**Kick-off: six-wheel radio-controlled crawler truck**

We sell to hobby shops, school clubs and small robotics labs from a catalogue. They ask for a 1/10 scale rock crawler with six driven wheels, a load bed and a truck cab, which they can repair themselves. We plan 200 a year.

What it must do:
- Carry 0.5 kg on the bed.
- Reach 1.5 m/s on level ground.
- With that load, climb 20 degrees continuously and 45 degrees in short bursts.
- Put any one wheel on a 50 mm stone while its partner on the other side stays on the ground.
- Clear the ground by 50 mm under the belly, midway between the front axle and the next one, and by 30 mm under the axles.
- Turn round between walls 2 m apart.
- Run for half an hour on a charge.
- Stop by itself on level ground if the radio signal is lost.

Limits:
- It goes into a storage crate with room for 650 x 280 x 225 mm.
- Aim for 3.4 kg ready to run, without load. Pupils carry it.
- It works outdoors in dust, grit and wet grass. It need not wade.

It must take what customers already own or can buy in any shop:
- 11.1 V packs of 105 x 34 x 23 mm with an XT60 plug
- size 540 brushed motors
- standard steering servos, 40.4 x 20 mm, with a 25-tooth spline
- wheels with the 12 mm hexagon, and tyres with the 1.9 inch bead

The cab must come off without tools, because the pack is changed several times in a lesson. Worn tyres, gears and shafts must be replaceable with hand tools.

Works cost should stay near 900 euros. At this volume we can't carry much tooling, so say early where you think a tool is worth its money. Processes and suppliers are open.

# The design

**1. What the slopes ask of the wheels**

I allow 3.85 kg for the truck and 0.5 kg for its load, so 4.35 kg or 42.7 N. With a wheel radius of 60 mm:
- 45 degrees: 42.7 x sin 45 x 0.06 = 1.81 N m at the wheels together
- 20 degrees: 0.88 N m
- 1.5 m/s: 239 rpm

The worst case for a shaft is one wheel jammed in a crack and taking all the torque.

**2. Tyres large enough for plain axles**

The axle's centre case is 46 mm high. A 120 mm tyre leaves 60 - 23 = 37 mm under it; a 100 mm tyre would leave 27 mm and miss the target. Portal axles would also lift the case, but need extra gears at every wheel. I take the larger tyre and straight axles.

**3. Where the middle axle goes**

The front and rear axles are 445 mm apart, which makes the truck 585 mm long. The gearbox output is 91 mm above the ground and the axles 60 mm, so the driveshafts drop 31 mm. With equal axle spacing, the two shafts beside the gearbox would be only about 45 mm long in plan and lie at 35 degrees at rest. I put the middle axle 315 mm behind the front one and the last 130 mm behind that. The shafts then have 81 and 102 mm, and lie at 21 and 17 degrees. The tandem's tyres keep 10 mm between them.

**4. One motor for six wheels**

A motor on each axle would save the driveshafts, but adds two 160 g motors and their control. Both the mass and the cost aim speak against it. One 540 motor drives a gearbox whose output leaves at both ends. The middle axle has a second bevel pinion that passes the drive to the last.

The reduction is 87/14 x 52/20 x 38/13 = 47.2. The output turns at 850 rpm unloaded, so the wheels at 291 rpm: 1.8 m/s. Rated torque is 0.42 N m at the output, or 1.23 N m at the wheels. That exceeds the 0.88 N m for 20 degrees; 45 degrees is above the rating and stays a burst.

**5. A clutch that gives way before the shafts**

The stalled motor could put 2.5 N m on the output, 7.3 N m at the wheels. A slipper in the spur gear lets go at 1 N m, or about 3 N m at the wheels, while the 45 degree climb asks 0.62 N m at the output. The half shafts' 4.3 mm hexagons then see 3,000 / (0.189 x 4.3³) = 200 MPa. 42CrMo4 hardened to a yield point of 900 MPa bears about 520 MPa in shear; fatigue at the drive pins' holes is still to be worked out.

The inner bearing of each bevel pinion is the tight spot. The tooth force of 224 N acts 11.3 mm from the outer bearing, and the bearings are 6.4 mm apart. That gives about 400 N, and 420 N with the radial part, against 430 N allowed.

**6. Solid axles that tilt over the stone**

Independent suspension would need jointed shafts at all six wheels. Solid axles need wheel joints only at the front. Each hangs on four links; the upper pair forms a V, which also holds the axle sideways.

The shocks' feet are 107 mm apart. A 50 mm stone asks 107 x 50/210 = 25.5 mm of difference between the front shocks and 27 mm between the tandem's. Their strokes are 35 and 31 mm. The rear shocks have 0.38 N/mm each and lean 24 degrees, so a centred payload takes 4.9 / (4 x 0.38 x cos 24) = 3.5 mm of the 14 mm they can shut.

**7. Steering that rides with the axle**

A servo on the frame would steer the wheels whenever the axle moved. I lay it on the front axle. A drag link moves the left knuckle and a tie rod the right.

The tyre's middle is 25 mm outside the kingpin. Even with half the loaded truck on the front axle and a friction of 1, turning on the spot takes 21 x 0.025 = 0.53 N m. The servo's working 1.1 N m gives about 0.9 N m at the less favourable lock. Stops at 43 degrees give a radius of 380 / tan 43 = 407 mm at the centreline, taken from the tandem's middle.

**8. Two flat plates as the frame**

Folded channels would need separate shock towers. Two 3 mm plates of 7075 aluminium, 70 mm apart, carry the towers and most link pivots in one laser cut; the last axle's lower links hang on two small plates below them. Carbon laminate is lighter but dearer, and the cost aim decides. A 12 mm acetal skid joins the rails, carries the gearbox and slides over rock.

**9. Cab and bed without expensive moulds**

The cab is vacuum-formed polycarbonate: a large thin shell for one simple tool. Five magnet pairs hold it. Their sockets take the side loads, so it lifts off nose first without tools. The bed is 260 mm long and printed in PA12 powder, with openings for the towers; an injection mould would not pay at 200 a year.

**10. Tyres that can be changed**

Glued tyres would be simpler but scrap the wheel with the tyre. Each wheel is in two halves, and six M2.5 screws clamp both beads against a ring.

**11. Power and leads**

The pack is strapped under the bonnet. A sealed 60 A controller and a waterproof receiver sit on the right side tray. A plain receiver would need a splash-proof box round it and its leads; this one only has its sockets filled with silicone grease before the plugs go in. The servo's lead has a slack loop for the axle's travel and is tied to the rail. On loss of signal the throttle goes to neutral and the controller shorts the motor.

Bare, the motor's vents and the spur gear with its dry slipper would catch what the front tyres throw up. A 1.5 mm shield, printed in PA12 like the bed, covers them in front, on top and on the left. On the right, where the leads come in, only its front part shades the motor. It is open below and behind, which lets air to the motor and lets the shield lift off once its two screws are out of the motor plate. With them it adds about 24 g, under 1% of the truck.

**How it is made**
- Laser: rails, link hangers, side trays (bent once)
- Milled: skid, axle cases, knuckles, C-hubs, gearbox halves, servo mount
- Turned: wheels, axle tubes, shafts, links, shock parts
- Hobbed: gearbox gears
- Printed in PA12 powder: bed, shield
- With tools: tyres and cab, whose shapes justify them
- Bought: motor, servo, electronics, bevel gears, bearings, rod ends, seals, magnets, fasteners

**Order of assembly**
1. Build the axles; shims set the bevel mesh.
2. Build the gearbox, motor and slipper and put the shield over them, then build links, shocks and driveshafts.
3. Join the rails with skid and braces; screw in the gearbox from below.
4. Hang the axles on driveshafts and links.
5. Lower the bed over the towers; fit the cross rods and shocks.
6. Fit electrics, wheels and cab.

For service, a wheel comes off with its cap and one M4 nut. With the shield off, the slipper's nut can be reached and the motor slides in slots to reset the mesh.

**Check against the brief**
- Crate: met, 585 x 252 x 202 mm in 650 x 280 x 225 mm.
- Mass: missed. The parts add up to about 3.85 kg, of which the wheels are 1.16 kg. To lose 0.45 kg, the aluminium in wheels and axle housings, about 0.4 and 0.45 kg, would have to be more than halved; whether they bear that, and at what price, is still to be worked out, and the model that follows doesn't have such lighter parts. I ask the buyer whether 3.85 kg will do for the pupils instead.
- Payload: met, with about 10 mm of shock travel left when the load is centred, and 6 mm when it lies at the bed's side (4.9 x 0.062/4.1 x 53.5 = 4 mm more).
- Speed: met on the level, 1.8 m/s unloaded and 1.5 m/s at rated torque.
- 20 degrees: enough torque, 1.23 against 0.88 N m. Whether the motor stays cool under its shield must be measured; if not, the shield needs vents. 45 degrees: torque is there; grip and motor heat to be tested.
- 50 mm stone: met on shock travel at all three axles.
- Clearance: met at rest without load, 55 mm at the cab's sills and 60 mm at the skid against 50 mm, 37 mm under the axles against 30 mm. A centred load takes about 2 mm at the sills. One at the bed's side takes about 7 mm more on that side (4.9 x 0.062/4.1 x 102) and leaves 46 mm, so the sills must be cut at least 4 mm higher, and more if the tyres sink.
- Turning: about 1.3 m over the outer tyre by geometry. The locked axles will push it wider, so to be tested.
- Half an hour: allows 4.4 A on average from 2.2 Ah; to be tested.
- Loss of signal: stops on the level. There is no mechanical brake, so it may creep on a slope.
- Dust and splashes: bearings, controller and receiver are sealed; the greased gear cases are only splash-proof. The shield stands between the front tyres and the motor's vents, the spur gear and its dry slipper. As it is open below and behind, fine dust and spray can still creep in, and the motor may run hotter under it. To be tested.
- Customers' parts: met. The tray takes packs up to 108 x 35 x 27 mm; motor plate, servo mount, hexagons and rims have the sizes asked for.
- Cab without tools: met, only magnets hold it.
- Repair with hand tools: met, with keys, spanners, screwdrivers and a punch for the pressed pins.
- Cost: not costed, so the 900 euros are not shown; parts and tools must be priced before release. One motor, sheet rails, bought bevel gears and only two shapes with tools of their own serve it.

Weak spots still open: the pinion bearing's thin margin, which a slipper set a few per cent too tight already uses up, so it needs a stronger bearing or a slipper set to about 0.8 N m; a frame that leans about 6 degrees at rated torque (0.42 N m on 4.1 N m/rad), as there is no anti-roll bar, so one must be added or the springs stiffened; and a front tyre that can brush the cab's arch by about 1 mm at full tilt and lock, so the arch must be enlarged.

design.py (build123d, millimetres) builds the pieces and their assembly, and ends with product, the parts list, where each made piece names the folder of its shop programs. Its other words: bodies: what moves as one, the first standing still; joins: how the copies of a body hold; joints: a tree, each at 0 in the pose drawn; stops: copies that meet at the end of a range; loops: pins that close a linkage; couples: gears, screws, belts and cables; rolls: how it runs on the floor; springs: their two ends; cables: drawn only; order: each copy with the way it comes from, and how far; show: about six seconds of the product at work; along: threaded on before the wire is fixed; carries: the load of its use; yearly: how many are made in a year; spec: the ratings, loads, sizes and flows of such a product; drives: what moves each axis; tools: tool points with their payload. Part 1 of 4:

FILE: design.py
"""Six-wheel radio-controlled crawler truck, 1/10 scale: flat rails, three driven axles on four links each, printed bed and clear cab."""

import functools
from collections import defaultdict, namedtuple
from math import acos, asin, atan, atan2, cos, degrees, hypot, pi, radians, sin, sqrt, tan

from build123d import *


# ---- Layout: x runs back from the front axle, the truck's left side is -y
TYRE_D, TYRE_W = 120, 42
AXLE_Z = TYRE_D / 2
MIDDLE_X, TANDEM = 315, 130
REAR_X = MIDDLE_X + TANDEM
FRONT_TRACK, REAR_TRACK = 210, 198
RAIL_Y, RAIL_T = 35, 3  # inner face, thickness
RAIL_OUT = RAIL_Y + RAIL_T
SIDES = (-1, 1)

# ---- Threads, holes and fits
PITCH = {2: 0.4, 2.5: 0.45, 3: 0.5, 4: 0.7}  # ISO metric coarse
CLEAR = {2: 2.2, 2.5: 2.7, 3: 3.2, 4: 4.2}  # close clearance holes
SINK_D = 6.8  # countersink for ISO 10642 M3
PLAY = 0.04  # taken off a shaft that runs or slips
EDGE = 0.3  # lead-in chamfer
SHAFT_D, SHOULDER_D = 5, 6.5
BEARING_D, BEARING_W, BEARING_LIP = 11, 4, 0.8  # MR115; MF115 has the lip
BEARING_SEAT = 10.988  # N7, where the outer ring is pressed in
PIN_D, PIN_HOLE = 2, 2.05

# ---- Wheels, along their axle from the tyre's middle plane
RIM_D, BEAD_D, RIM_HALF, FLANGE_T = 54, 48, 17, 2  # 1.9 inch bead seat
RING_HALF, RING_D, RING_WAIST, RING_FLANGE = 12.6, 53, 49.8, 2  # squeezes each bead by a fifth
HEX_AF, HEX_T, HEX_FACE = 12, 5, 1  # 12 mm wheel hexagon
WHEEL_SPLIT, NUT_SEAT, DISH, BARREL_BORE = 3, 4, 7.5, 45.5
WHEEL_SCREW_R, WHEEL_SCREWS, WHEEL_BOSS_D = 18, 6, 19
WHEEL_POCKET, WHEEL_POCKET_T = (21, 31), 2  # a ring behind the dish, to save weight
CAP_D, CAP_T, CAP_RECESS, CAP_FLUTES, STUB_END = 18, 7.5, 2, 4.5, 14.5
TREAD_DEPTH, TYRE_WALL, TREAD_PITCHES = 2.5, 1.8, 36
FOAM_D, FOAM_BORE, FOAM_W = 108, 52, 30

# ---- Axles, about their centre, x toward the links
CASE_X, CASE_Z, CASE_W, CASE_BORE = 20, 23, 28, 33
CASE_FLAT_Z, CASE_FLAT_X = 13, 10
TUBE_SCREW_R, TUBE_FLANGE_D, TUBE_FLANGE_T = 19.5, 45, 2.5
SPOOL_BEARING_Y, SPOOL_JOURNAL, SPOOL_BEARING_D, SPOOL_D = 12, 10, 15, 11.5  # bearing 6700
BRACKET_Y, BRACKET_T, BRACKET_R, BRACKET_BORE, BRACKET_FLAT = 43, 6, 11, 15, 10.5
HUB_Y, HUB_BORE, HUB_SCREW_Y, HUB_HALF, TUBE_END, TUBE_BORE = 59, 14, 63, 9.5, 70, 8
CARRIER_D, CARRIER_SPIGOT, CARRIER_SCREW_R, CARRIER_T = 27, 16, 11, 3
PINION_BEARING_D, PINION_BEARING_LIP, PINION_SEAT = 13, 1, 12.988  # F695, in an N7 seat; it bears 430 N at rest, and the inner one gets 420 N as the slipper lets go
PINION_BACK, CARRIER_SPAN = 16, 10.4  # over the lips of its two bearings
SHIM_T, SHIM_D, SPOOL_SHIM_D = 0.2, 10, 12  # behind each pinion and beside each spool; thicker or thinner ones set the mesh
BEVEL_M, RING_TEETH, PINION_TEETH, BEVEL_FACE, BEVEL_SHIFT = 0.8, 38, 13, 4.5, 0.3
RING_WEB, RING_BACK, RING_SCREW_R = 5.5, 8.5, 8
DRIVE_HEX, DRIVE_SOCKET, DRIVE_HEX_L, SHAFT_START, SPOOL_HEX_HALF = 4.3, 4.35, 7.5, 0.5, 7
FRONT_BOLT, REAR_BOLT, UPPER_BOLT, LUG_T = (18.5, -8), (17, -9), (14, 27.5), 6  # the first two carry a lower link and a shock each
KINGPIN_Y, KNUCKLE_EAR, KNUCKLE_TOP, KNUCKLE_W, BUSH_D = 80, 7, 11, 20, 4.5
KNUCKLE_IN, KNUCKLE_OUT = 9, 20.5  # over the lips of its bearings, from the kingpin
ARM_T, ARM_REACH, ARM_SCREW = 4, 25, (7.25, 14.5)
LOCK = 43  # a lobe on the steering arm meets the C-hub there
C_EAR_T, KNUCKLE_EAR_W = 4, 9
LOCKOUT_END = REAR_TRACK / 2 + HEX_FACE - HEX_T - 0.5

# ---- Universal joints and driveshafts
YOKE_D, EAR_W, EAR_GAP, THROAT = 12, 6, 7.2, 7
TRUNNION_D, BLOCK_W, BLOCK_T = 3.5, 7.1, 5.5
YOKE_L, SCREW_PIN_AT, BAR_YOKE_L, SLIP_YOKE_L, SLIP_HEX, SLIP_D = 13.5, 10, 13, 33.5, 5, 9
SHAFT_YOKE_BASE = 8.7
SLIP_HEX_L, SLIP_RELIEF_D, SOCKET_MOUTH, TRUNNION_SLOT = 15, 6, 6.4, (1, 0.6)
EAR_MIDDLE = (YOKE_D + EAR_GAP) / 4
PINION_JOINT = PINION_BACK + CARRIER_SPAN + 0.1 + YOKE_L

# ---- Links and shocks
BALL_D, BALL_W, BALL_NECK, EYE_D, EYE_T = 6.8, 9, 4.2, 10, 2.8
ROD_END_L, SHOCK_EYE_L, STUD_L, SHOCK_STUD_L = 18, 12, 9.5, 7
LINK_D, STEERING_D = 6, 5
LOWER_SHORT, LOWER_LONG, UPPER_SHORT, UPPER_LONG = 85, 121, 81, 117  # between the balls
LOWER_Z, HANGER_Z, UPPER_Z = 68, 64, 99  # pivots on the frame
FRONT_TOWER_Z, REAR_TOWER_Z, SHOCK_SPACER = 141, 137, 5
Coil = namedtuple("Coil", "d wire coils free")
Shock = namedtuple("Shock", "name length droop sleeve spring")  # between the eyes at ride height, how far it extends from there, and the sleeve under its piston
SPRING_D = 11.8
FRONT_SHOCK = Shock("Front", 90, 25, 0, Coil(SPRING_D, 0.8, 18, 70))  # 0.17 N/mm, 4.4 N at ride height
REAR_SHOCK = Shock("Rear", 94, 17, 7, Coil(SPRING_D, 0.8, 14.5, 68))  # with its droop spring 0.38 N/mm, and 1.8 N at ride height
DROOP_SPRING, DROOP_SLEEVE_D = Coil(7.2, 0.45, 8.5, 39), 4  # under each rear piston: it works against the main spring, so their rates add and both stay seated
SHOCK_D, SHOCK_BORE, SHOCK_PITCH, ROD_D = 10, 7.5, 0.75, 3
PISTON_D = 7.35  # at full droop it also clears the foot of the bore, which the reamer leaves as drilled
BODY_TOP, BODY_NOSE, BODY_FLOOR, GUIDE_L = 15, 18, 58.5, 3  # from the upper eye; the plain nose passes the cap's last, unfinished turns
SEAL_BORE, SEAL_CORD, SEAL_ROOM = 4.75, 1, 2.4  # two soft O-rings, squeezed by an eighth, drag 0.4 N
BODY_END = BODY_FLOOR + GUIDE_L + SEAL_ROOM
GLAND_D, GLAND_T, GLAND_THREAD, GLAND_PITCH, GLAND_NOSE = 9.6, 1.1, 8, 0.5, 1.5  # it unscrews for new seals
CAP_THREAD_END, CAP_END, CAP_BORE, GROOVE_AT, GROOVE_W, GROOVE_D = 22.5, 25.5, 10.2, 22.8, 1.4, 8.6  # the cap shuts on the body's end, over an O-ring 8.5 x 1
COLLAR_AT, COLLAR_T, CUP_T, CUP_SPIGOT, CUP_WELL, BUMPER_T, PISTON_T = 30, 2.5, 1, 0.8, 7.5, 2, 2.5

# ---- Gearbox, about its output shaft
BOX_X, BOX_HALF, BOX_CAVITY, BOX_FOOT = 147, 12, 6, 19
DOWEL_SLIP = 2.03  # the idler's pin locates the rear half; the dowel slips into it and only clocks it
MODULE, MOTOR_TEETH, SPUR_TEETH, INPUT_TEETH, IDLER_TEETH, OUTPUT_TEETH = 0.6, 14, 87, 20, 28, 52  # with the axles' bevel gears, 47.2 to 1
SPUR_SHIFT, BACKLASH, BOX_LEAN, MOTOR_LEAN = 0.3, 0.06, 70, 165
PLATE_T, SPUR_T, SPUR_GAP = 5, 5, 5.5
MOTOR_SLIDE = (-0.3, 2.4)  # in the plate's slots, away from the spur: sets the mesh, and takes pinions of up to 22 teeth
SLIPPER_D, SLIPPER_T, SLIPPER_BOSS_D, SLIPPER_BOSS_L = 24, 2, 8, 2.7
LINING_BORE, LINING_T, LINING_SUNK = 14, 1, 0.6
SLIPPER_SPRING, SLIPPER_FIT = Coil(6.8, 1.2, 4.5, 13.7), 11  # 72 N on two linings at a friction of 0.3: it slips at 1 N m on the output, 3 N m at the wheels
MOTOR_D, MOTOR_L, MOTOR_BOSS, MOTOR_SHAFT, MOTOR_SCREWS = 35.8, 50, 13, 3.175, 25  # size 540
MOTOR_SHAFT_L, MOTOR_FLAT = 15, 1.3  # the flat, from the axis
BOX_JOINT = BOX_HALF + 0.5 + YOKE_L
SHIELD_T, SHIELD_SIDES, SHIELD_TOP, SHIELD_FOOT, SHIELD_SCREW = 1.5, (-37.5, 41), 64, 9, 22  # inside, it leaves the motor room to slide
SHIELD_ARM = (5, 20)  # behind the motor plate it goes on only to the left of this and above it
SHIELD_FRONT = -BOX_HALF - 0.5 - SHIELD_SCREW  # its screws end just short of the motor

# ---- Frame
SKID_Z, SKID_T, SKID_FRONT, SKID_REAR, SKID_SCREW_PITCH = 60, 12, 92, 186, 34
SKID_GAP_X, SKID_GAP_Y = 108, 6  # the front driveshaft dips into it
BOX_Z = SKID_Z + SKID_T + BOX_FOOT
TRAY_HALF, TRAY_OUT, TRAY_T, TRAY_TOP, TRAY_HOLE_D = 51, 66, 1.5, 73, 3.6
BRACE, FRONT_BRACE_Z, FRONT_BRACES_X, REAR_BRACE = 6, 117, (-48, 46), (468, 104)
HANGER_T, HANGER_SCREW = 3, (338, 104)
CROSS_ROD_D = 4.5
DECK_T, DECK_FLOOR, DECK_FRONT, DECK_REAR, DECK_HALF, DECK_SCREW_Y = 3, 1.5, -53, 66, 31, 25  # battery tray
DECK_Z = FRONT_BRACE_Z + BRACE / 2
BATTERY, BATTERY_X, STRAP_X, STRAP_W, STRAP_T = (105, 34, 23), 8, 24, 16, 1
BATTERY_BED = (109, 36)  # takes packs of up to 108 x 35 x 27
POST_X, POST_D, POST_HEAD_D, POST_HEAD_L = -36, 7, 11, 7
MAGNET_D, MAGNET_SEAT, MAGNET_T, SOCKET_D, SOCKET_L = 8, 8.1, 3, 8.5, 2  # the cab's magnets stand in sockets, which take the side loads
CAB_BAR, CAB_BAR_H, CAB_BAR_Z, CAB_BAR_MAGNETS_Y = 8, 12, 121, (-20, 0, 20)

# ---- Bed
BED_FRONT, BED_REAR, BED_HALF, BED_FLARE_X, BED_FLARE_HALF, BED_CORNER = 226, 486, 62, 272, 75, 22
BED_Z, BED_FLOOR, BED_RIM, BED_WALL = 110, 3, 15, 2.5
RIB_PITCH, RIBS, RIB_W, RIB_H, RIB_GAP = 16, 5, 3, 1.5, 3
BED_OPENING = BED_HALF - 1.6  # it runs a little under the wall, to clear the shocks at full roll
BED_LUGS_X, BED_LUG_Z, BED_LUG_W, BED_SCREW_HOLE = (246, 452), 104, 11, 3.6

# ---- Cab
CAB_WALL, SILL_Z, CREASE_Z, BELT_Z, ROOF_Z, ROOF_CROWN = 1, 55, 116, 150, 202, 900
CAB_FRONT, CAB_NOSE_RAKE, CAB_HALF, CAB_TUMBLEHOME = -88, 23, 102, 5.5
CAB_REAR, CAB_REAR_DRAFT, APRON_Z, ARCH_Z = 226, 3, 84, 145
BONNET_RISE, RIDGE_RISE, RECESS, CAB_FOOT = 2, 3.5, 0.7, 47
COWL, COWL_RISE = (52, 84), 0.5  # from the wings' seam to the doors'

# ---- Servo: standard size, 25-tooth spline
SERVO_L, SERVO_W, SERVO_UP, SERVO_DOWN, SERVO_AXIS = 40.4, 20, 10, 26.7, 10.1
SERVO_HOLES, SERVO_X, SERVO_BASE, HORN_L, HORN_FACE = (49.5, 10), -22.7, 3, 24, 16.6
SERVO_Z = CASE_Z + SERVO_BASE + SERVO_W / 2
HORN_LEAN, HORN_SPACER = 19, 2  # its lean at straight ahead evens the throw; the spacer keeps the drag link's eye clear of it
SERVO_MOUNT_SCREWS = [(-4, y) for y in (-8, 8)]


# ================================================================ Tools of the drawing office

Bore = namedtuple("Bore", "at along d depth tap sink through", defaults=(False, 0, False))
X, Y, Z = Vector(1, 0, 0), Vector(0, 1, 0), Vector(0, 0, 1)
LOW, HIGH = (Align.CENTER, Align.CENTER, Align.MIN), (Align.CENTER, Align.CENTER, Align.MAX)


def polar(r, angle):
    return Vector(r * cos(radians(angle)), r * sin(radians(angle)))


def ring_of(r, count, start=0):
    return [polar(r, start + 360 * k / count) for k in range(count)]


def frame_at(origin, z, x=None):
    return Location(Plane(Vector(origin), x_dir=x, z_dir=z))


def drill(bores):
    """Cuts the holes into the part in hand. A blind tapped hole is drilled three pitches deeper, at its core size."""
    for b in bores:
        with Locations(frame_at(b.at, b.along)):
            Cylinder(b.d / 2, b.depth, align=LOW, mode=Mode.SUBTRACT)
            if b.tap and not b.through:
                Cylinder((b.d - PITCH[b.d]) / 2, b.depth + 3 * PITCH[b.d], align=LOW, mode=Mode.SUBTRACT)
            if b.sink:
                Cone(b.sink / 2, 0, b.sink / 2, align=LOW, mode=Mode.SUBTRACT)


def lead_in(at, along, d):
    """Chamfers the mouth of a seat in the part in hand."""
    with Locations(frame_at(at, along)):
        Cone(d / 2 + EDGE, d / 2 - EDGE, 2 * EDGE, align=LOW, mode=Mode.SUBTRACT)


def half_section(points):
    """The sketch of a turned piece, from (diameter, z) points."""
    with BuildSketch(Plane.XZ) as section:
        Polygon(*[(d / 2, z) for d, z in points], align=None)
    return section.sketch


def low_end(d, z, edge=EDGE):
    return [(d - 2 * edge, z), (d, z + edge)]


def high_end(d, z, edge=EDGE):
    return [(d, z - edge), (d - 2 * edge, z)]


def high_mouth(d, z, edge=EDGE):
    return [(d + 2 * edge, z), (d, z - edge)]


def low_mouth(d, z, edge=EDGE):
    return [(d, z + edge), (d + 2 * edge, z)]


def stud(d, z0, z1):
    """A threaded end from its shoulder at z0 to its tip at z1, with a relief and a chamfer."""
    way, pitch = (1 if z1 > z0 else -1), PITCH[d]
    core = round(d - 1.3 * pitch, 1)
    return [(core, z0), (core, z0 + way * 2 * pitch), (d, z0 + way * 2 * pitch), (d, z1 - way * 0.6 * pitch), (d - 1.2 * pitch, z1)]


def rounded(corners, plane=Plane.XY):
    """A sketch through (x, y, corner radius) points."""
    turns = []
    for k, (x, y, r) in enumerate(corners):
        at = Vector(x, y)
        back, on = ((Vector(c[:2]) - at).normalized() for c in (corners[k - 1], corners[(k + 1) % len(corners)]))
        half = radians(back.get_angle(on)) / 2
        turns.append([at + back * (r / tan(half)), at + (back + on).normalized() * (r / sin(half) - r), at + on * (r / tan(half))] if r else [at])
    with BuildSketch(plane) as outline:
        with BuildLine():
            for turn, following in zip(turns, turns[1:] + turns[:1]):
                if len(turn) > 1:
                    ThreePointArc(*turn)
                Line(turn[-1], following[0])
        make_face()
    return outline.sketch


def belt(circles, plane=Plane.XY):
    """A sketch stretched round (x, y, radius) circles, given anticlockwise."""
    sides = []
    for (x0, y0, r0), (x1, y1, r1) in zip(circles, circles[1:] + circles[:1]):
        sides.append(degrees(atan2(y1 - y0, x1 - x0) - acos((r0 - r1) / hypot(x1 - x0, y1 - y0))))
    with BuildSketch(plane) as outline:
        with BuildLine():
            for k, (x, y, r) in enumerate(circles):
                come, go, (x1, y1, r1) = sides[k - 1], sides[k], circles[(k + 1) % len(circles)]
                CenterArc((x, y), r, come, (go - come) % 360)
                Line(Vector(x, y) + polar(r, go), Vector(x1, y1) + polar(r1, go))
        make_face()
    return outline.sketch


def mirrored(half):
    """An outline that is symmetric about the x axis, from its upper half."""
    return half + [(x, -y, r) for x, y, r in half[::-1]]


def flank(module, teeth, shift, backlash):
    """(radius, half the tooth's angle) from root to tip of a 20 degree involute."""
    pitch = module * teeth / 2
    base, root, tip = pitch * cos(radians(20)), pitch - module * (1.25 - shift), pitch + module * (1 + shift)
    involute = lambda r: tan(acos(base / r)) - acos(base / r)
    half = (module * (pi / 2 + 2 * shift * tan(radians(20))) - backlash) / (2 * pitch) + involute(pitch)
    start = max(base, root)
    return [(r, degrees(half - involute(max(r, base)))) for r in (root, start, (start + tip) / 2, tip)]


def gear_outline(teeth, shift, z):
    (root, a0), (start, a1), (middle, a2), (tip, a3) = flank(MODULE, teeth, shift, BACKLASH)
    edges = []
    for k in range(teeth):
        at = 360 * k / teeth
        for s in SIDES:
            edges.append(Edge.make_three_point_arc(polar(start, at + s * a1), polar(middle, at + s * a2), polar(tip, at + s * a3)))
            if start > root:
                edges.append(Edge.make_line(polar(root, at + s * a0), polar(start, at + s * a1)))
        edges.append(Edge.make_line(polar(tip, at - a3), polar(tip, at + a3)))
        edges.append(Edge.make_line(polar(root, at + a0), polar(root, at + 360 / teeth - a0)))
    return Pos(0, 0, z) * Face(Wire(edges))


CONE = BEVEL_M / 2 * hypot(RING_TEETH, PINION_TEETH)
TOE = 1 - BEVEL_FACE / CONE


def bevel_tip(teeth, mate, shift):
    """Diameter and height of a bevel gear's outer tip, from the cones' apex."""
    cone, high = atan(teeth / mate), BEVEL_M * (1 + shift)
    return BEVEL_M * teeth + 2 * high * cos(cone), BEVEL_M * mate / 2 - high * sin(cone)


def bevel_gap(teeth, mate, shift):
    """The room between two straight bevel teeth, about +x, running to the apex at the origin."""
    cone = atan(teeth / mate)
    count = teeth / cos(cone)
    (root, a0), (start, a1), (middle, a2), (tip, a3) = flank(BEVEL_M, count, shift, BACKLASH)
    sections = []
    for size in (TOE - 0.12, 1.15):
        def on_cone(r, angle):
            p = polar(r, angle)
            return Vector(p.X * cos(cone), p.Y, CONE / cos(cone) - p.X * sin(cone)) * size
        gap, foot, edges = 180 / count, root + 0.15, []
        for s in SIDES:
            edges += [Edge.make_three_point_arc(on_cone(max(start, foot), s * (gap - a1)), on_cone(middle, s * (gap - a2)), on_cone(tip, s * (gap - a3))),
                      Edge.make_line(on_cone(root, s * (gap - a0) * 0.8), on_cone(max(start, foot), s * (gap - a1))),
                      Edge.make_line(on_cone(tip, s * (gap - a3)), on_cone(tip + 0.4, s * (gap - a3)))]
        edges += [Edge.make_line(on_cone(r, -a), on_cone(r, a)) for r, a in ((root, (gap - a0) * 0.8), (tip + 0.4, gap - a3))]
        sections.append(Wire(edges))
    return Solid.make_loft(sections, ruled=True)


# ================================================================ Places worked out from the sizes

def reach(length, *across):
    return sqrt(length ** 2 - sum(a * a for a in across))


LOWER_Y, UPPER_Y = BRACKET_Y - BALL_W / 2, (LUG_T + BALL_W) / 2  # balls on the axle
SHOCK_FOOT_Y, SHOCK_TOP_Y = BRACKET_Y + BRACKET_T + BALL_W / 2, RAIL_OUT + SHOCK_SPACER + BALL_W / 2
Axle = namedtuple("Axle", "name x way ring lower upper pivot_y pivot_z bolt tower_z shock")
AXLES = [Axle("front", 0, 1, 1, LOWER_SHORT, UPPER_SHORT, RAIL_Y - BALL_W / 2, LOWER_Z, FRONT_BOLT, FRONT_TOWER_Z, FRONT_SHOCK),
         Axle("middle", MIDDLE_X, -1, 1, LOWER_LONG, UPPER_LONG, RAIL_Y - BALL_W / 2, LOWER_Z, REAR_BOLT, REAR_TOWER_Z, REAR_SHOCK),
         Axle("rear", REAR_X, -1, -1, LOWER_SHORT, UPPER_SHORT, RAIL_Y - HANGER_T - BALL_W / 2, HANGER_Z, REAR_BOLT, REAR_TOWER_Z, REAR_SHOCK)]
FRONT, MIDDLE, REAR = AXLES


def lower_pivot(a):
    return a.x + a.way * (a.bolt[0] + reach(a.lower, LOWER_Y - a.pivot_y, a.pivot_z - AXLE_Z - a.bolt[1])), a.pivot_z


def upper_pivot(a):
    return a.x + a.way * (UPPER_BOLT[0] + reach(a.upper, UPPER_Y - a.pivot_y, UPPER_Z - AXLE_Z - UPPER_BOLT[1])), UPPER_Z


def tower(a):
    """All shocks lean forward; the front pair so stays clear of the steered tyres."""
    return a.x + a.way * a.bolt[0] - reach(a.shock.length, SHOCK_FOOT_Y - SHOCK_TOP_Y, a.tower_z - AXLE_Z - a.bolt[1]), a.tower_z


def cab_back(z):
    """x of the outside of the cab's back wall."""
    return CAB_REAR - (z - CAB_FOOT) * tan(radians(CAB_REAR_DRAFT))


TRAY_X = (lower_pivot(FRONT)[0] + lower_pivot(MIDDLE)[0]) / 2
SKID_SCREWS_X = [TRAY_X + s * SKID_SCREW_PITCH / 2 for s in SIDES]
CAB_BAR_OUT = Vector(cos(radians(CAB_REAR_DRAFT)), 0, sin(radians(CAB_REAR_DRAFT)))
CAB_BAR_AT = Vector(cab_back(CAB_BAR_Z) - CAB_WALL, 0, CAB_BAR_Z) - CAB_BAR_OUT * (MAGNET_T - SOCKET_L + CAB_BAR / 2)
POST_L = BELT_Z + BONNET_RISE - CAB_WALL - MAGNET_T - DECK_Z - DECK_T
IDLER_AT = polar(MODULE * (OUTPUT_TEETH + IDLER_TEETH) / 2, BOX_LEAN)
INPUT_AT = IDLER_AT + polar(MODULE * (IDLER_TEETH + INPUT_TEETH) / 2, BOX_LEAN)
MOTOR_AT = INPUT_AT + polar(MODULE * (SPUR_TEETH + MOTOR_TEETH) / 2, MOTOR_LEAN)
PLATE_BOLTS = [polar(33, BOX_LEAN) + polar(9, BOX_LEAN + s * 90) for s in SIDES]
FOOT_BOLTS = [Vector(s * 15, -15) for s in SIDES]
BOX_DOWEL = polar(15.5, BOX_LEAN) + polar(12.5, BOX_LEAN + 90)
BOX_SCREW = (9, 8)  # from the split, from the middle
MOTOR_BOLTS = [MOTOR_AT + polar(MOTOR_SCREWS / 2, MOTOR_LEAN + s * 90) for s in SIDES]
SHIELD_BOLTS = [MOTOR_AT + polar(14.3, MOTOR_LEAN + s * 35) for s in SIDES]
SPUR_FACE = -BOX_HALF - PLATE_T - SPUR_GAP
TIE_Z, DRAG_Z = KNUCKLE_TOP + ARM_T + BALL_W / 2, KNUCKLE_TOP - BALL_W / 2
SERVO_Y = SERVO_L / 2 - SERVO_AXIS
HORN_HUB = Vector(SERVO_X - HORN_FACE - HORN_SPACER - BALL_W / 2, SERVO_Y, SERVO_Z)
HORN_BALL = HORN_HUB + Vector(0, sin(radians(HORN_LEAN)), -cos(radians(HORN_LEAN))) * HORN_L
DRAG_L = (HORN_BALL - Vector(-ARM_REACH, -KINGPIN_Y, DRAG_Z)).length


def servo_turn(lock):
    """The turn of the servo that steers the wheels so far."""
    span = HORN_HUB - Vector(0, -KINGPIN_Y, DRAG_Z) - polar(ARM_REACH, 180 - lock)
    return degrees(atan2(span.Z, span.Y) + asin((DRAG_L ** 2 - span.length ** 2 - HORN_L ** 2) / (2 * HORN_L * hypot(span.Y, span.Z)))) - HORN_LEAN


STEERING = [round(servo_turn(s * LOCK), 1) for s in SIDES]
DRIVESHAFTS = {"front": (Vector(BOX_X - BOX_JOINT, 0, BOX_Z), Vector(PINION_JOINT, 0, AXLE_Z)),
               "middle": (Vector(BOX_X + BOX_JOINT, 0, BOX_Z), Vector(MIDDLE_X - PINION_JOINT, 0, AXLE_Z)),
               "rear": (Vector(MIDDLE_X + PINION_JOINT, 0, AXLE_Z), Vector(REAR_X - PINION_JOINT, 0, AXLE_Z))}
SLIP_BARS = {"front": 65, "middle": 84, "rear": 35.5}  # 8 mm and more stay in the sleeve at full travel


# ================================================================ Cab and bed

def cab_plan(z, front, half, bow, rear, corner, inset):
    with BuildSketch(Plane.XY.offset(z)) as plan:
        with BuildLine():
            side = Polyline((front + bow + inset, inset - half), (rear - inset, inset - half), (rear - inset, half - inset), (front + bow + inset, half - inset))
            ThreePointArc(side @ 1, (front + inset, 0), side @ 0)
        make_face()
        fillet(plan.vertices(), corner - inset)
    return plan.sketch


def cab_level(z, inset):
    """The plan of bonnet, wings and doors at this height."""
    up = (z - CAB_FOOT) / (BELT_Z - CAB_FOOT)
    return cab_plan(z, CAB_FRONT + up * CAB_NOSE_RAKE, CAB_HALF - up * CAB_TUMBLEHOME, 9, cab_back(z), 20, inset)


@functools.cache
def cab_lower(inset):
    """Bonnet, wings and doors, so far inside their outer skin."""
    with BuildPart() as lower:
        loft([cab_level(z, inset) for z in (CAB_FOOT, BELT_Z - inset)], ruled=True)
        fillet(lower.faces().sort_by(Axis.Z)[-1].edges(), 12 - inset)
    return lower.part


@functools.cache
def cab_upper(inset):
    """Windscreen, side windows and crowned roof."""
    with BuildPart() as upper:
        loft([cab_plan(128, 64, 95, 21, 219.5, 18, inset), cab_plan(206, 109, 79, 9, 215, 18, inset)], ruled=True)
        with Locations((165, 0, ROOF_Z - ROOF_CROWN)):
            Sphere(ROOF_CROWN - inset, rotation=(90, 0, 0), mode=Mode.INTERSECT)
        fillet(upper.faces().filter_by(GeomType.SPHERE)[0].edges(), 10 - inset)
    return upper.part


def cab_recess(skin, inset, panels, top):
    """Windows or panels sunk into a skin, each (from, to, foot, plane, offset inside the skin, offset outside it). Their upper edge runs out at top, so that the cab lifts off its tool"""
    level = skin(inset).intersect(Plane.XY.offset(top)).faces()[0]
    run_out = loft([Pos(0, 0, -drop) * scale(level, 1 + drop / 2200, about=level.center(), mode=Mode.PRIVATE) for drop in (-4, 46)], ruled=True, mode=Mode.PRIVATE)
    cuts = []
    for left, right, foot, plane, inner, outer in panels:
        ends = [rounded([(left - by, foot - by, 3 + by), (right + by, foot - by, 3 + by), (right + by + 1.6, top + 2, 0), (left - by - 1.6, top + 2, 0)], plane.offset(at))
                for at, by in ((inner, 0.7 * inset), (outer, 0.7 * inset + 0.06 * abs(outer - inner)))]
        cuts.append(loft(ends, ruled=True, mode=Mode.PRIVATE) - skin(inset + RECESS) - run_out)
    return cuts


def cab_strip(front, rear, low, high, inset):
    """A slice across the cab, with draft on its ends."""
    inset *= 0.7
    draft = (high - low) * tan(radians(2))
    return extrude(rounded([(front + inset, low, 0), (rear - inset, low, 0), (rear - inset - draft, high, 0), (front + inset + draft, high, 0)], Plane.XZ), 120, both=True, mode=Mode.PRIVATE)


def cab_pad(corners, rise, inset):
    """A flat panel that stands above the bonnet's edge, with sloping sides."""
    foot, top = (rounded(corners, Plane.XY.offset(z - inset)) for z in (BELT_Z - 1, BELT_Z + rise))
    return loft([offset(foot, rise + 1 - inset / 2), offset(top, -inset / 2) if inset else top], ruled=True, mode=Mode.PRIVATE)


WINDOW_FOOT, WINDOW_TOP, GRILLE_TOP = 157, 186, 130
WINDOWS = [*[(left, right, WINDOW_FOOT, Plane.XZ, s * 76, s * 96) for left, right in ((122, 130), (138, 186)) for s in SIDES],
           (-57, 57, WINDOW_FOOT, Plane.YZ, 116, 70), (-52, 52, WINDOW_FOOT + 3, Plane.YZ, 208, 228)]
GRILLE = [(left, right, foot, Plane.YZ, -58, -82) for left, right, foot in ((-41, 41, 96), (-68, -51, 102), (51, 68, 102))]  # with the headlamps
BONNET, RIDGE = mirrored([(-43, 56, 8), (50, 59, 3)]), mirrored([(-49, 6, 3), (46, 8, 3)])


@functools.cache
def cab_form(inset):
    """The whole cab as a solid: its outside at inset 0, its inside at the wall's thickness."""
    lower = cab_lower(inset)
    skirt = loft([cab_level(z, inset + by) for z, by in ((CAB_FOOT, -RECESS), (CREASE_Z - 3, -RECESS), (CREASE_Z + 5, RECESS))], ruled=True, mode=Mode.PRIVATE)
    skirt &= cab_strip(-42, 200, CAB_FOOT - 1, BELT_Z, inset)
    nose, panes = cab_recess(cab_lower, inset, GRILLE, GRILLE_TOP), cab_recess(cab_upper, inset, WINDOWS, WINDOW_TOP)
    band = cab_upper(inset - RECESS) & cab_strip(191, 207, 140, 210, inset)
    cowl = cab_lower(inset - COWL_RISE) & cab_strip(*COWL, CREASE_Z - 6, BELT_Z + 4, inset)
    pads = [cab_pad(BONNET, BONNET_RISE, inset), cab_pad(RIDGE, RIDGE_RISE, inset)]
    with BuildPart() as form:
        add((lower + skirt).cut(*nose))
        add(cowl)
        add(cab_upper(inset).cut(*panes))
        add(band)
        for pad in pads:
            add(pad)
    return form.part


ARCH = [(-110, 30, 0), (-110, APRON_Z, 0), (-74.5, APRON_Z, 0), (-55, ARCH_Z, 30), (50, ARCH_Z, 30), (78, 84, 30), (78, SILL_Z, 0), (240, SILL_Z, 0), (240, 30, 0)]
BACK_CUT = [(-46, 40, 0), (46, 40, 0), (46, BED_Z + 2, 6), (-46, BED_Z + 2, 6)]  # over the rails


def make_cab():
    outside, inside = cab_form(0), cab_form(CAB_WALL)
    with BuildPart() as cab:
        add(outside)
        add(inside, mode=Mode.SUBTRACT)
        extrude(rounded(ARCH, Plane.XZ), 110, both=True, mode=Mode.SUBTRACT)
        extrude(rounded(BACK_CUT, Plane.YZ.offset(CAB_REAR)), 10, both=True, mode=Mode.SUBTRACT)
    return cab.part


def make_bed():
    """Powder-printed, since it is longer than a filament printer's table"""
    plan = mirrored([(BED_FRONT, BED_FLARE_HALF, 5), (BED_FLARE_X, BED_HALF, 30), (BED_REAR, BED_HALF, BED_CORNER)])
    floor = BED_Z + BED_FLOOR
    with BuildPart() as bed:
        extrude(rounded(plan, Plane.XY.offset(BED_Z)), BED_RIM, dir=Z)
        extrude(offset(rounded(plan, Plane.XY.offset(floor)), -BED_WALL, mode=Mode.PRIVATE), BED_RIM, dir=Z, mode=Mode.SUBTRACT)
        chamfer(bed.edges().group_by(Axis.Z)[-1], 0.5)
        with BuildSketch(Plane.YZ.offset(BED_FRONT + BED_WALL)):
            with Locations(*[((k - RIBS // 2) * RIB_PITCH, floor) for k in range(RIBS)]):
                Trapezoid(RIB_W, RIB_H, 65, align=(Align.CENTER, Align.MIN))
        extrude(amount=BED_REAR - BED_FRONT - 2 * BED_WALL - RIB_GAP)
        for a in (MIDDLE, REAR):  # openings for the towers and shocks
            x = tower(a)[0]
            for s in SIDES:
                opening = [(x - 21, RAIL_Y - 0.5, 1), (x + 42, RAIL_Y - 0.5, 1), (x + 42, BED_OPENING, 3), (x - 5, BED_OPENING, 3), (x - 21, RAIL_OUT + 3, 2)]
                extrude(rounded([(u, s * v, r) for u, v, r in opening], Plane.XY.offset(BED_Z)), BED_FLOOR, dir=Z, mode=Mode.SUBTRACT)
        for x in BED_LUGS_X:  # lugs inside the rails
            for s in SIDES:
                with Locations((x, s * (RAIL_Y - BED_LUG_W / 2), BED_Z)):
                    Box(10, BED_LUG_W, BED_Z - BED_LUG_Z + 4, align=HIGH)
                drill([Bore((x, s * RAIL_Y, BED_LUG_Z), -s * Y, 2.3, BED_LUG_W)])
    return bed.part


# ================================================================ Frame

def rail_tower(a):
    x, z = tower(a)
    return [(x - 19, BED_Z, 3), (x - 5, z + 5, 9), (x + 28, z + 5, 3), (x + 31, BED_Z, 3)]


NOSE_Z = DECK_Z + 4
KICK_TOP, KICK_FOOT = ((54, NOSE_Z), (98, 104)), ((45, 113), (78, 98))  # the parallel edges that slope down behind the front axle


def rail_outline():
    x, z = tower(FRONT)
    return [(-54, NOSE_Z, 4), (x - 19, NOSE_Z, 6), (x - 7, z + 5, 5), (x + 7, z + 5, 5), (x + 19, NOSE_Z, 6), (*KICK_TOP[0], 10), (*KICK_TOP[1], 6), (112, 82, 8), (166, 82, 8), (180, 104, 6),
            (200, BED_Z - 1, 6), (205, CAB_BAR_Z + 5, 4), (220, CAB_BAR_Z + 5, 3), (220, BED_Z, 3), *rail_tower(MIDDLE), *rail_tower(REAR), (474, BED_Z, 3), (474, 98, 4),
            (366, 98, 6), (360, 93, 4), (345, 93, 4), (339, 98, 6), (230, 98, 20), (186, 72, 6), (183, SKID_Z, 3), (95, SKID_Z, 3), (93, 73, 6), (*KICK_FOOT[1], 14), (*KICK_FOOT[0], 20), (-54, 113, 4)]


RAIL_WINDOWS = [[(88.5, 92, 2), (98, 94, 2), (104, 78, 2), (98, 77, 2)], [(175, 78, 2), (183, 93, 2), (208, 97, 2), (183, 78, 2)]]
RAIL_SCREWS = [*[(x, FRONT_BRACE_Z) for x in FRONT_BRACES_X], REAR_BRACE, *[(x, LOWER_Z) for x in SKID_SCREWS_X], HANGER_SCREW,
               (CAB_BAR_AT.X, CAB_BAR_AT.Z), lower_pivot(FRONT), lower_pivot(MIDDLE), *[upper_pivot(a) for a in AXLES], *[tower(a) for a in AXLES]]
TOWER_HOLES = [(tower(a)[0] + 7 * k, a.tower_z - 8 * row) for a in (MIDDLE, REAR) for row in (0, 1) for k in range(1 - row, 4)]
RAIL_BORES = [Bore((x, z, RAIL_T), -Z, CLEAR[3], RAIL_T, through=True) for x, z in RAIL_SCREWS + TOWER_HOLES]
RAIL_BORES += [Bore((x, BED_LUG_Z, RAIL_T), -Z, BED_SCREW_HOLE, RAIL_T, through=True) for x in BED_LUGS_X]


def make_rail():
    with BuildPart() as rail:
        extrude(rounded(rail_outline()), RAIL_T, dir=Z)
        for window in RAIL_WINDOWS:
            extrude(rounded(window), RAIL_T, dir=Z, mode=Mode.SUBTRACT)
        drill(RAIL_BORES)
    return rail.part


SKID_NOTCH_Y = RAIL_Y - BALL_W
SKID_BORES = [*[Bore((x, s * RAIL_Y, LOWER_Z), -s * Y, 3, 13, True) for x in SKID_SCREWS_X for s in SIDES],
              *[Bore((lower_pivot(a)[0], s * SKID_NOTCH_Y, LOWER_Z), -s * Y, 3, 13, True) for a in (FRONT, MIDDLE) for s in SIDES],
              *[Bore((BOX_X + u * BOX_SCREW[0], s * BOX_SCREW[1], SKID_Z), Z, CLEAR[3], SKID_T, sink=SINK_D, through=True) for u in SIDES for s in SIDES]]


def make_skid():
    front, rear = lower_pivot(FRONT)[0] + 9, lower_pivot(MIDDLE)[0] - 9
    plan = mirrored([(SKID_GAP_X, SKID_GAP_Y, 3.5), (SKID_FRONT + 3, SKID_GAP_Y, 1), (SKID_FRONT + 3, SKID_NOTCH_Y, 1), (front, SKID_NOTCH_Y, 3.5), (front, RAIL_Y, 1), (rear, RAIL_Y, 1), (rear, SKID_NOTCH_Y, 3.5), (SKID_REAR - 3, SKID_NOTCH_Y, 1)])
    with BuildPart() as skid:
        extrude(rounded(plan, Plane.XY.offset(SKID_Z)), SKID_T, dir=Z)
        drill(SKID_BORES)
    return skid.part


TRAY_HOLES = [s * (x - TRAY_X) for x in (lower_pivot(FRONT)[0], SKID_SCREWS_X[0]) for s in SIDES]


def make_side_tray():
    """Its flange stands on the rail at y = 0, its floor lies on z = 0."""
    wide, high = TRAY_OUT - RAIL_OUT, TRAY_TOP - SKID_Z
    section = [(0, 0, 2 * TRAY_T), (wide, 0, 0), (wide, TRAY_T, 0), (TRAY_T, TRAY_T, TRAY_T), (TRAY_T, high, 0), (0, high, 0)]
    with BuildPart() as tray:
        extrude(rounded(section, Plane.YZ), TRAY_HALF, both=True)
        fillet(tray.edges().filter_by(Axis.Z).group_by(Axis.Y)[-1], 2)
        fillet(tray.edges().filter_by(Axis.Y).group_by(Axis.Z)[-1], 2)
        drill([Bore((x, 0, LOWER_Z - SKID_Z), Y, TRAY_HOLE_D, TRAY_T) for x in TRAY_HOLES])
    return tray.part


HANGER_HOLES = [lower_pivot(REAR), upper_pivot(REAR), HANGER_SCREW]


def hanger_outline():
    return belt([(x, z, 4.5) for x, z in HANGER_HOLES])


def make_link_hanger():
    with BuildPart() as hanger:
        extrude(hanger_outline(), HANGER_T, dir=Z)
        drill([Bore((x, z, 0), Z, CLEAR[3], HANGER_T) for x, z in HANGER_HOLES])
    return hanger.part


def end_bores(half, depth=6):
    return [Bore((0, s * half, 0), -s * Y, 3, depth, True) for s in SIDES]


def magnet_bores(at):
    """A socket for one of the cab's magnets, over the seat of its mate."""
    return [Bore(at, -Z, SOCKET_D, SOCKET_L, sink=SOCKET_D + 2 * EDGE), Bore(at, -Z, MAGNET_SEAT, SOCKET_L + MAGNET_T)]


HANGER_Y = RAIL_Y - HANGER_T
HANGER_BRACE_BORES = end_bores(HANGER_Y, 7.5)
BRACE_BORES = end_bores(RAIL_Y) + [Bore((0, s * DECK_SCREW_Y, BRACE / 2), -Z, 3, BRACE, True, through=True) for s in SIDES]
CAB_BAR_BORES = end_bores(RAIL_Y) + [b for y in CAB_BAR_MAGNETS_Y for b in magnet_bores((0, y, CAB_BAR / 2))]


def make_hanger_brace():
    with BuildPart() as brace:
        Box(BRACE, 2 * HANGER_Y, BRACE)
        drill(HANGER_BRACE_BORES)
    return brace.part


def make_brace():
    with BuildPart() as brace:
        Box(BRACE, 2 * RAIL_Y, BRACE)
        drill(BRACE_BORES)
    return brace.part


def make_cab_bar():
    with BuildPart() as bar:
        Box(CAB_BAR_H, 2 * RAIL_Y, CAB_BAR)
        drill(CAB_BAR_BORES)
    return bar.part


CROSS_ROD_BORES = [Bore((0, 0, s * RAIL_Y), -s * Z, 3, 9.5, True) for s in SIDES]


def make_cross_rod():
    with BuildPart() as rod:
        revolve(half_section([(0, -RAIL_Y), *low_end(CROSS_ROD_D, -RAIL_Y, 0.2), *high_end(CROSS_ROD_D, RAIL_Y, 0.2), (0, RAIL_Y)]), Axis.Z)
        drill(CROSS_ROD_BORES)
    return rod.part


DECK_BORES = [Bore((x, s * DECK_SCREW_Y, DECK_T), -Z, CLEAR[3], DECK_T, through=True) for x in (*FRONT_BRACES_X, POST_X) for s in SIDES]


def make_battery_tray():
    with BuildPart() as tray:
        with BuildSketch():
            with Locations(((DECK_FRONT + DECK_REAR) / 2, 0)):
                RectangleRounded(DECK_REAR - DECK_FRONT, 2 * DECK_HALF, 4)
            with Locations(*[(STRAP_X, s * (BATTERY[1] / 2 + 2)) for s in SIDES]):
                SlotOverall(STRAP_W + 6, 4, mode=Mode.SUBTRACT)
        extrude(amount=DECK_T)
        with BuildSketch(Plane.XY.offset(DECK_FLOOR)):  # the battery's bed
            with Locations((BATTERY_X, 0)):
                RectangleRounded(*BATTERY_BED, 2.5)
        extrude(amount=DECK_T, mode=Mode.SUBTRACT)
        drill(DECK_BORES)
    return tray.part


POST_TOP = POST_L + SOCKET_L
POST_BORES = [Bore((0, 0, 0), Z, 3, 7.5, True), *magnet_bores((0, 0, POST_TOP))]


def make_cab_post():
    with BuildPart() as post:
        revolve(half_section([(0, 0), *low_end(POST_D, 0), (POST_D, POST_TOP - POST_HEAD_L - 2), (POST_HEAD_D, POST_TOP - POST_HEAD_L), *high_end(POST_HEAD_D, POST_TOP), (0, POST_TOP)]), Axis.Z)
        drill(POST_BORES)
    return post.part


PAD = (24, 20, 1)


def make_foam_pad():
    with BuildPart() as pad:
        with BuildSketch():
            RectangleRounded(*PAD[:2], 2)
        extrude(amount=PAD[2])
    return pad.part


# ================================================================ Wheels

def tyre_section(grow, bead):
    """The carcass's outside, grown by so much; bead closes it toward the rim."""
    crown, half = TYRE_D / 2 - TREAD_DEPTH + grow, TYRE_W / 2 + min(grow, 0.6)
    side = [*bead, (46, half, 18), (crown - 1.3, half - 2.5, 5 + grow)]
    return rounded([*side, (crown + 0.25, 0, 80), *[(r, -w, c) for r, w, c in side[::-1]]], Plane.XZ)


def tread_blocks():
    """One pitch of the tread, as (round the tyre, across it) outlines: three rows of blocks between split shoulder lugs."""
    blocks = [[(-4.2, -2.4), (1.6, -2.4), (4.2, -0.6), (4.2, 2.4), (-1.6, 2.4), (-4.2, 0.6)]]
    for s in SIDES:
        for outline in ([(0.4, 4.0), (8.0, 4.0), (9.8, 6.6), (9.0, 9.4), (2.4, 9.4), (1.6, 6.6)],
                        [(-4.5, 11), (-1.0, 11), (-0.5, 24), (-3.5, 24)],
                        [(0.2, 11), (3.7, 11), (3.7, 24), (0.7, 24)]):
            blocks.append([(s * u, s * w) for u, w in outline])
    return blocks


def tyre_room():
    lip = RIM_HALF - FLANGE_T - 3
    return tyre_section(-TYRE_WALL, [(20, lip, 0), (28.5, lip, 0), (30, RIM_HALF - 0.8, 2)])


@functools.cache
def tyre_outside():
    seat = RIM_HALF - FLANGE_T
    bead = [(BEAD_D / 2, seat, 0), (RIM_D / 2 + 0.2, seat, 0), (RIM_D / 2 + 1, RIM_HALF + 0.6, 1.5)]
    envelope = revolve(tyre_section(TREAD_DEPTH, bead), Axis.Z, mode=Mode.PRIVATE)
    lugs = [extrude(rounded([(u, w, 0) for u, w in outline], Plane.YZ.offset(51)), 11, dir=X, mode=Mode.PRIVATE) & envelope for outline in tread_blocks()]
    with BuildPart() as tyre:
        revolve(tyre_section(0, bead), Axis.Z)
        with PolarLocations(0, TREAD_PITCHES):
            add(lugs)
    return tyre.part


def make_tyre():
    outside = tyre_outside()
    with BuildPart() as tyre:
        add(outside)
        revolve(tyre_room(), Axis.Z, mode=Mode.SUBTRACT)
    return tyre.part


def make_tyre_foam():
    with BuildPart() as foam:
        Cylinder(FOAM_D / 2, FOAM_W)
        Cylinder(FOAM_BORE / 2, FOAM_W, mode=Mode.SUBTRACT)
    return foam.part


def make_bead_ring():
    bore, waist = BEAD_D + 0.2, RING_HALF - RING_FLANGE
    with BuildPart() as ring:
        revolve(half_section([*low_end(RING_D, -RING_HALF, 0.2), (RING_D, -waist), (RING_WAIST, -waist), (RING_WAIST, waist), (RING_D, waist), *high_end(RING_D, RING_HALF, 0.2),
                              (bore, RING_HALF), (bore, -RING_HALF)]), Axis.Z)
    return ring.part


WHEEL_BOSS_END = HEX_FACE - 4
WHEEL_BORES = [Bore((p.X, p.Y, WHEEL_SPLIT), Z, 2.5, DISH - WHEEL_SPLIT, True, through=True) for p in ring_of(WHEEL_SCREW_R, WHEEL_SCREWS)]
BACK_BORES = [Bore((p.X, p.Y, WHEEL_SPLIT), -Z, CLEAR[2.5], 2, through=True) for p in ring_of(WHEEL_SCREW_R, WHEEL_SCREWS)]


def make_wheel_face():
    seat = RIM_HALF - FLANGE_T
    with BuildPart() as wheel:
        revolve(half_section([(CLEAR[4], WHEEL_BOSS_END), *low_end(WHEEL_BOSS_D - PLAY, WHEEL_BOSS_END, 0.5), (WHEEL_BOSS_D - PLAY, WHEEL_SPLIT), *low_end(BEAD_D, WHEEL_SPLIT, 0.5),
                              (BEAD_D, seat), *low_end(RIM_D, seat), *high_end(RIM_D, RIM_HALF, 0.6), (47, RIM_HALF), (44.6, seat), (42.4, DISH + 0.8), (41, DISH),
                              (12, DISH), (12, NUT_SEAT), (CLEAR[4], NUT_SEAT)]), Axis.Z)
        with BuildSketch(Plane.XY.offset(WHEEL_BOSS_END)) as socket:
            RegularPolygon(HEX_AF / 2 + 0.05, 6, major_radius=False)
            fillet(socket.vertices(), 1.6)
        extrude(amount=HEX_FACE - WHEEL_BOSS_END, mode=Mode.SUBTRACT)
        with BuildSketch(Plane.XY.offset(WHEEL_SPLIT)):
            Circle(WHEEL_POCKET[1] / 2)
            Circle(WHEEL_POCKET[0] / 2, mode=Mode.SUBTRACT)
        extrude(amount=WHEEL_POCKET_T, mode=Mode.SUBTRACT)
        drill(WHEEL_BORES)
    return wheel.part


def make_wheel_back():
    seat = FLANGE_T - RIM_HALF
    with BuildPart() as wheel:
        revolve(half_section([*low_end(RIM_D, -RIM_HALF, 0.6), *high_end(RIM_D, seat), (BEAD_D, seat), *high_end(BEAD_D, WHEEL_SPLIT, 0.5), *high_mouth(WHEEL_BOSS_D, WHEEL_SPLIT),
                              (WHEEL_BOSS_D, WHEEL_SPLIT - 2), (BARREL_BORE, WHEEL_SPLIT - 2), *low_mouth(BARREL_BORE, -RIM_HALF, 0.6)]), Axis.Z)
        drill(BACK_BORES)
    return wheel.part


CAP_FLUTES_AT = ring_of(CAP_D / 2 + 1.2, 6)


def make_hub_cap():
    with BuildPart() as cap:
        revolve(half_section([(4, CAP_RECESS), (10, CAP_RECESS), (10, 0), *low_end(CAP_D, 0), *high_end(CAP_D, CAP_T, 1), (4, CAP_T)]), Axis.Z)
        with Locations(*[p + Z * CAP_T for p in CAP_FLUTES_AT]):
            Cylinder(2.5, CAP_FLUTES, align=HIGH, mode=Mode.SUBTRACT)  # finger flutes
    return cap.part


PIN_SLOT, HEX_BOSS_D = 2.2, 6.8


def make_hex_hub():
    """Its outer face lies on z = 0; the drive pin lies in its slot."""
    with BuildPart() as hub:
        with BuildSketch() as hexagon:
            RegularPolygon(HEX_AF / 2 - 0.02, 6, major_radius=False)
            fillet(hexagon.vertices(), 1.8)
        extrude(amount=-HEX_T)
        Cylinder(HEX_BOSS_D / 2, HEX_T + 0.4, align=HIGH)
        Cylinder((SHAFT_D + 0.1) / 2, HEX_T + 0.4, align=HIGH, mode=Mode.SUBTRACT)
        with Locations((0, 0, PIN_SLOT - HEX_T)):
            Box(16, PIN_SLOT, 3, align=HIGH, mode=Mode.SUBTRACT)
    return hub.part


# ================================================================ Axles

CASE_BORES = [*[Bore((p.X, s * CASE_W / 2, p.Y), -s * Y, 2.5, 6.5, True) for p in ring_of(TUBE_SCREW_R, 4, 45) for s in SIDES],
              Bore((UPPER_BOLT[0], LUG_T / 2, UPPER_BOLT[1]), -Y, CLEAR[3], LUG_T, through=True),
              *[Bore((s * CASE_X, p.X, p.Y), -s * X, 2.5, 6.5, True, through=True) for p in ring_of(CARRIER_SCREW_R, 4, 45) for s in SIDES]]
SERVO_BORES = [Bore((x, y, CASE_Z), -Z, 3, 8, True, through=True) for x, y in SERVO_MOUNT_SCREWS]


def make_axle_case(extra=()):
    corners = [(CASE_X, CASE_FLAT_Z, 3), (CASE_FLAT_X, CASE_Z, 6), (-CASE_FLAT_X, CASE_Z, 6), (-CASE_X, CASE_FLAT_Z, 3)]
    with BuildPart() as case:
        extrude(rounded(mirrored(corners), Plane.XZ), CASE_W / 2, both=True)
        x, z = UPPER_BOLT
        extrude(rounded([(2.7, CASE_Z - 1, 0), (2.7, CASE_Z, 0), (6, CASE_Z, 6.2), (x - 1.7, z + 4, 4), (x + 4, z + 4, 3.9), (CASE_X - 0.4, CASE_FLAT_Z, 0)], Plane.XZ), LUG_T / 2, both=True)  # lug for the upper links
        Cylinder(CASE_BORE / 2, CASE_W, rotation=(90, 0, 0), mode=Mode.SUBTRACT)
        Cylinder(CARRIER_SPIGOT / 2, 2 * CASE_X, rotation=(0, 90, 0), mode=Mode.SUBTRACT)
        drill([*CASE_BORES, *extra])
    return case.part


def make_front_axle_case():
    return make_axle_case(SERVO_BORES)


TUBE_FLANGE = CASE_W / 2 + TUBE_FLANGE_T
TUBE_BORES = [*[Bore((p.X, p.Y, CASE_W / 2), Z, CLEAR[2.5], TUBE_FLANGE_T, through=True) for p in ring_of(TUBE_SCREW_R, 4, 45)],
              Bore((-BRACKET_BORE / 2, 0, BRACKET_Y + BRACKET_T / 2), X, 3, 5.5, True, through=True),
              *[Bore((s * HUB_BORE / 2, 0, HUB_SCREW_Y), -s * X, 3, 5, True, through=True) for s in SIDES]]

def make_axle_tube():
    y, seat = SPOOL_BEARING_Y, SPOOL_BEARING_Y + BEARING_W
    with BuildPart() as tube:
        revolve(half_section([*low_end(CASE_BORE - PLAY, y), (CASE_BORE - PLAY, CASE_W / 2), *low_end(TUBE_FLANGE_D, CASE_W / 2), *high_end(TUBE_FLANGE_D, TUBE_FLANGE),
                              (22, TUBE_FLANGE), (16.5, 24), (16.5, BRACKET_Y), (BRACKET_BORE - PLAY, BRACKET_Y), *high_end(BRACKET_BORE - PLAY, HUB_Y, 0.2), (HUB_BORE - PLAY, HUB_Y),
                              *high_end(HUB_BORE - PLAY, TUBE_END), *high_mouth(BEARING_D, TUBE_END), (BEARING_D, TUBE_END - BEARING_W), (TUBE_BORE, TUBE_END - BEARING_W),
                              (TUBE_BORE, BRACKET_Y - 2), (13, BRACKET_Y - 3.5), (13, seat), (SPOOL_BEARING_D, seat), *low_mouth(SPOOL_BEARING_D, y)]), Axis.Z)
        drill(TUBE_BORES)
    return tube.part


CARRIER_BORES = [Bore((p.X, p.Y, CASE_X + CARRIER_T), -Z, CLEAR[2.5], CARRIER_T, through=True) for p in ring_of(CARRIER_SCREW_R, 4, 45)]


def carrier_flange(inner):
    return [*low_end(CARRIER_SPIGOT - PLAY, inner), (CARRIER_SPIGOT - PLAY, CASE_X), *low_end(CARRIER_D, CASE_X, 0.2), *high_end(CARRIER_D, CASE_X + CARRIER_T, 0.2)]


def make_pinion_carrier():
    inner, outer = PINION_BACK + PINION_BEARING_LIP, PINION_BACK + CARRIER_SPAN - PINION_BEARING_LIP
    with BuildPart() as carrier:
        revolve(half_section([*carrier_flange(inner), (16.5, CASE_X + CARRIER_T), *high_end(16.5, outer), *high_mouth(PINION_SEAT, outer), *low_mouth(PINION_SEAT, inner)]), Axis.Z)
        drill(CARRIER_BORES)
    return carrier.part


def make_axle_cover():
    inner, top = CASE_X - 2, CASE_X + CARRIER_T
    with BuildPart() as cover:
        revolve(half_section([(0, inner), *carrier_flange(inner), (14.5, top), (10, top + 2), (0, top + 2)]), Axis.Z)
        drill(CARRIER_BORES)
    return cover.part


SPOOL_FLANGE, SPOOL_BORE, SPOOL_SHOULDER = RING_BACK + 2.9, SHAFT_D + 0.1, SPOOL_BEARING_Y - SHIM_T - 0.05
SPOOL_FUNNEL = SPOOL_HEX_HALF - 0.3 * SPOOL_BORE  # the drill's point leads the shaft into the hexagon
SPOOL_BORES = [Bore((p.X, p.Y, SPOOL_FLANGE), -Z, 2, SPOOL_FLANGE - RING_BACK, True, through=True) for p in ring_of(RING_SCREW_R, 4, 45)]


def make_spool():
    end, shoulder, d = SPOOL_BEARING_Y + BEARING_W, SPOOL_SHOULDER, SPOOL_D - PLAY
    with BuildPart() as spool:
        revolve(half_section([(0, -SPOOL_FUNNEL), (SPOOL_BORE, -SPOOL_HEX_HALF), *low_mouth(SPOOL_BORE, -end), *low_end(SPOOL_JOURNAL, -end),
                              (SPOOL_JOURNAL, -shoulder), *low_end(d, -shoulder, 0.2), (d, RING_BACK), *low_end(21, RING_BACK, 0.2), *high_end(21, SPOOL_FLANGE, 0.2),
                              (d, SPOOL_FLANGE), (d, shoulder), (SPOOL_JOURNAL, shoulder), *high_end(SPOOL_JOURNAL, end), *high_mouth(SPOOL_BORE, end), (SPOOL_BORE, SPOOL_HEX_HALF), (0, SPOOL_FUNNEL)]), Axis.Z)
        with BuildSketch():
            RegularPolygon(DRIVE_SOCKET / 2, 6, major_radius=False)
        extrude(amount=SPOOL_HEX_HALF, both=True, mode=Mode.SUBTRACT)
        drill(SPOOL_BORES)
    return spool.part


RING_BORES = [Bore((p.X, p.Y, RING_BACK), -Z, CLEAR[2], RING_BACK - RING_WEB, through=True) for p in ring_of(RING_SCREW_R, 4, 45)]


def make_ring_gear():
    d, z = bevel_tip(RING_TEETH, PINION_TEETH, -BEVEL_SHIFT)
    with BuildPart() as gear:
        revolve(half_section([(SPOOL_D, RING_WEB), (20.4, RING_WEB), (d * TOE, z * TOE), (d, z), (d, RING_BACK), (SPOOL_D, RING_BACK)]), Axis.Z)
        with PolarLocations(0, RING_TEETH):
            add(bevel_gap(RING_TEETH, PINION_TEETH, -BEVEL_SHIFT), mode=Mode.SUBTRACT)
        drill(RING_BORES)
    return gear.part


PINION_END = PINION_JOINT - THROAT
PINION_BORES = [Bore((SHAFT_D / 2, 0, PINION_JOINT - SCREW_PIN_AT), -X, PIN_HOLE, SHAFT_D, through=True)]


def make_bevel_pinion():
    """A tooth lies on +x."""
    d, z = bevel_tip(PINION_TEETH, RING_TEETH, BEVEL_SHIFT)
    shoulder = PINION_BACK - SHIM_T
    with BuildPart() as gear:
        revolve(half_section([(0, z * TOE), (d * TOE, z * TOE), (d, z), (d - 2, shoulder), (SHAFT_D, shoulder), *high_end(SHAFT_D, PINION_END), (0, PINION_END)]), Axis.Z)
        with PolarLocations(0, PINION_TEETH, 180 / PINION_TEETH):
            add(bevel_gap(PINION_TEETH, RING_TEETH, BEVEL_SHIFT), mode=Mode.SUBTRACT)
        drill(PINION_BORES)
    return gear.part


def bracket_bores(bolt):
    return [Bore((*bolt, BRACKET_T), -Z, CLEAR[3], BRACKET_T, through=True), Bore((-BRACKET_FLAT, 0, BRACKET_T / 2), X, CLEAR[3], 4, through=True)]


def make_link_bracket(bolt):
    with BuildPart() as bracket:
        with BuildSketch() as outline:
            Circle(BRACKET_R)
            add(belt([(0, -3, BRACKET_R - 3.5), (*bolt, 3.8)]))  # the arm lies low, clear of the spring's cup
            fillet([v for v in outline.vertices() if abs(hypot(v.X, v.Y) - BRACKET_R) < 0.01 and v.Y], 3.2)
        extrude(amount=BRACKET_T)
        split(bisect_by=Plane.YZ.offset(-BRACKET_FLAT))
        Cylinder(BRACKET_BORE / 2, BRACKET_T, align=LOW, mode=Mode.SUBTRACT)
        drill(bracket_bores(bolt))
    return bracket.part


def make_front_link_bracket():
    return make_link_bracket(FRONT_BOLT)


def make_rear_link_bracket():
    return make_link_bracket(REAR_BOLT)


def hub_bores(z):
    return [Bore((s * HUB_HALF, 0, z), -s * X, CLEAR[3], 3.5, sink=SINK_D, through=True) for s in SIDES]


LOCKOUT_BEARING = LOCKOUT_END - 1 - BEARING_W
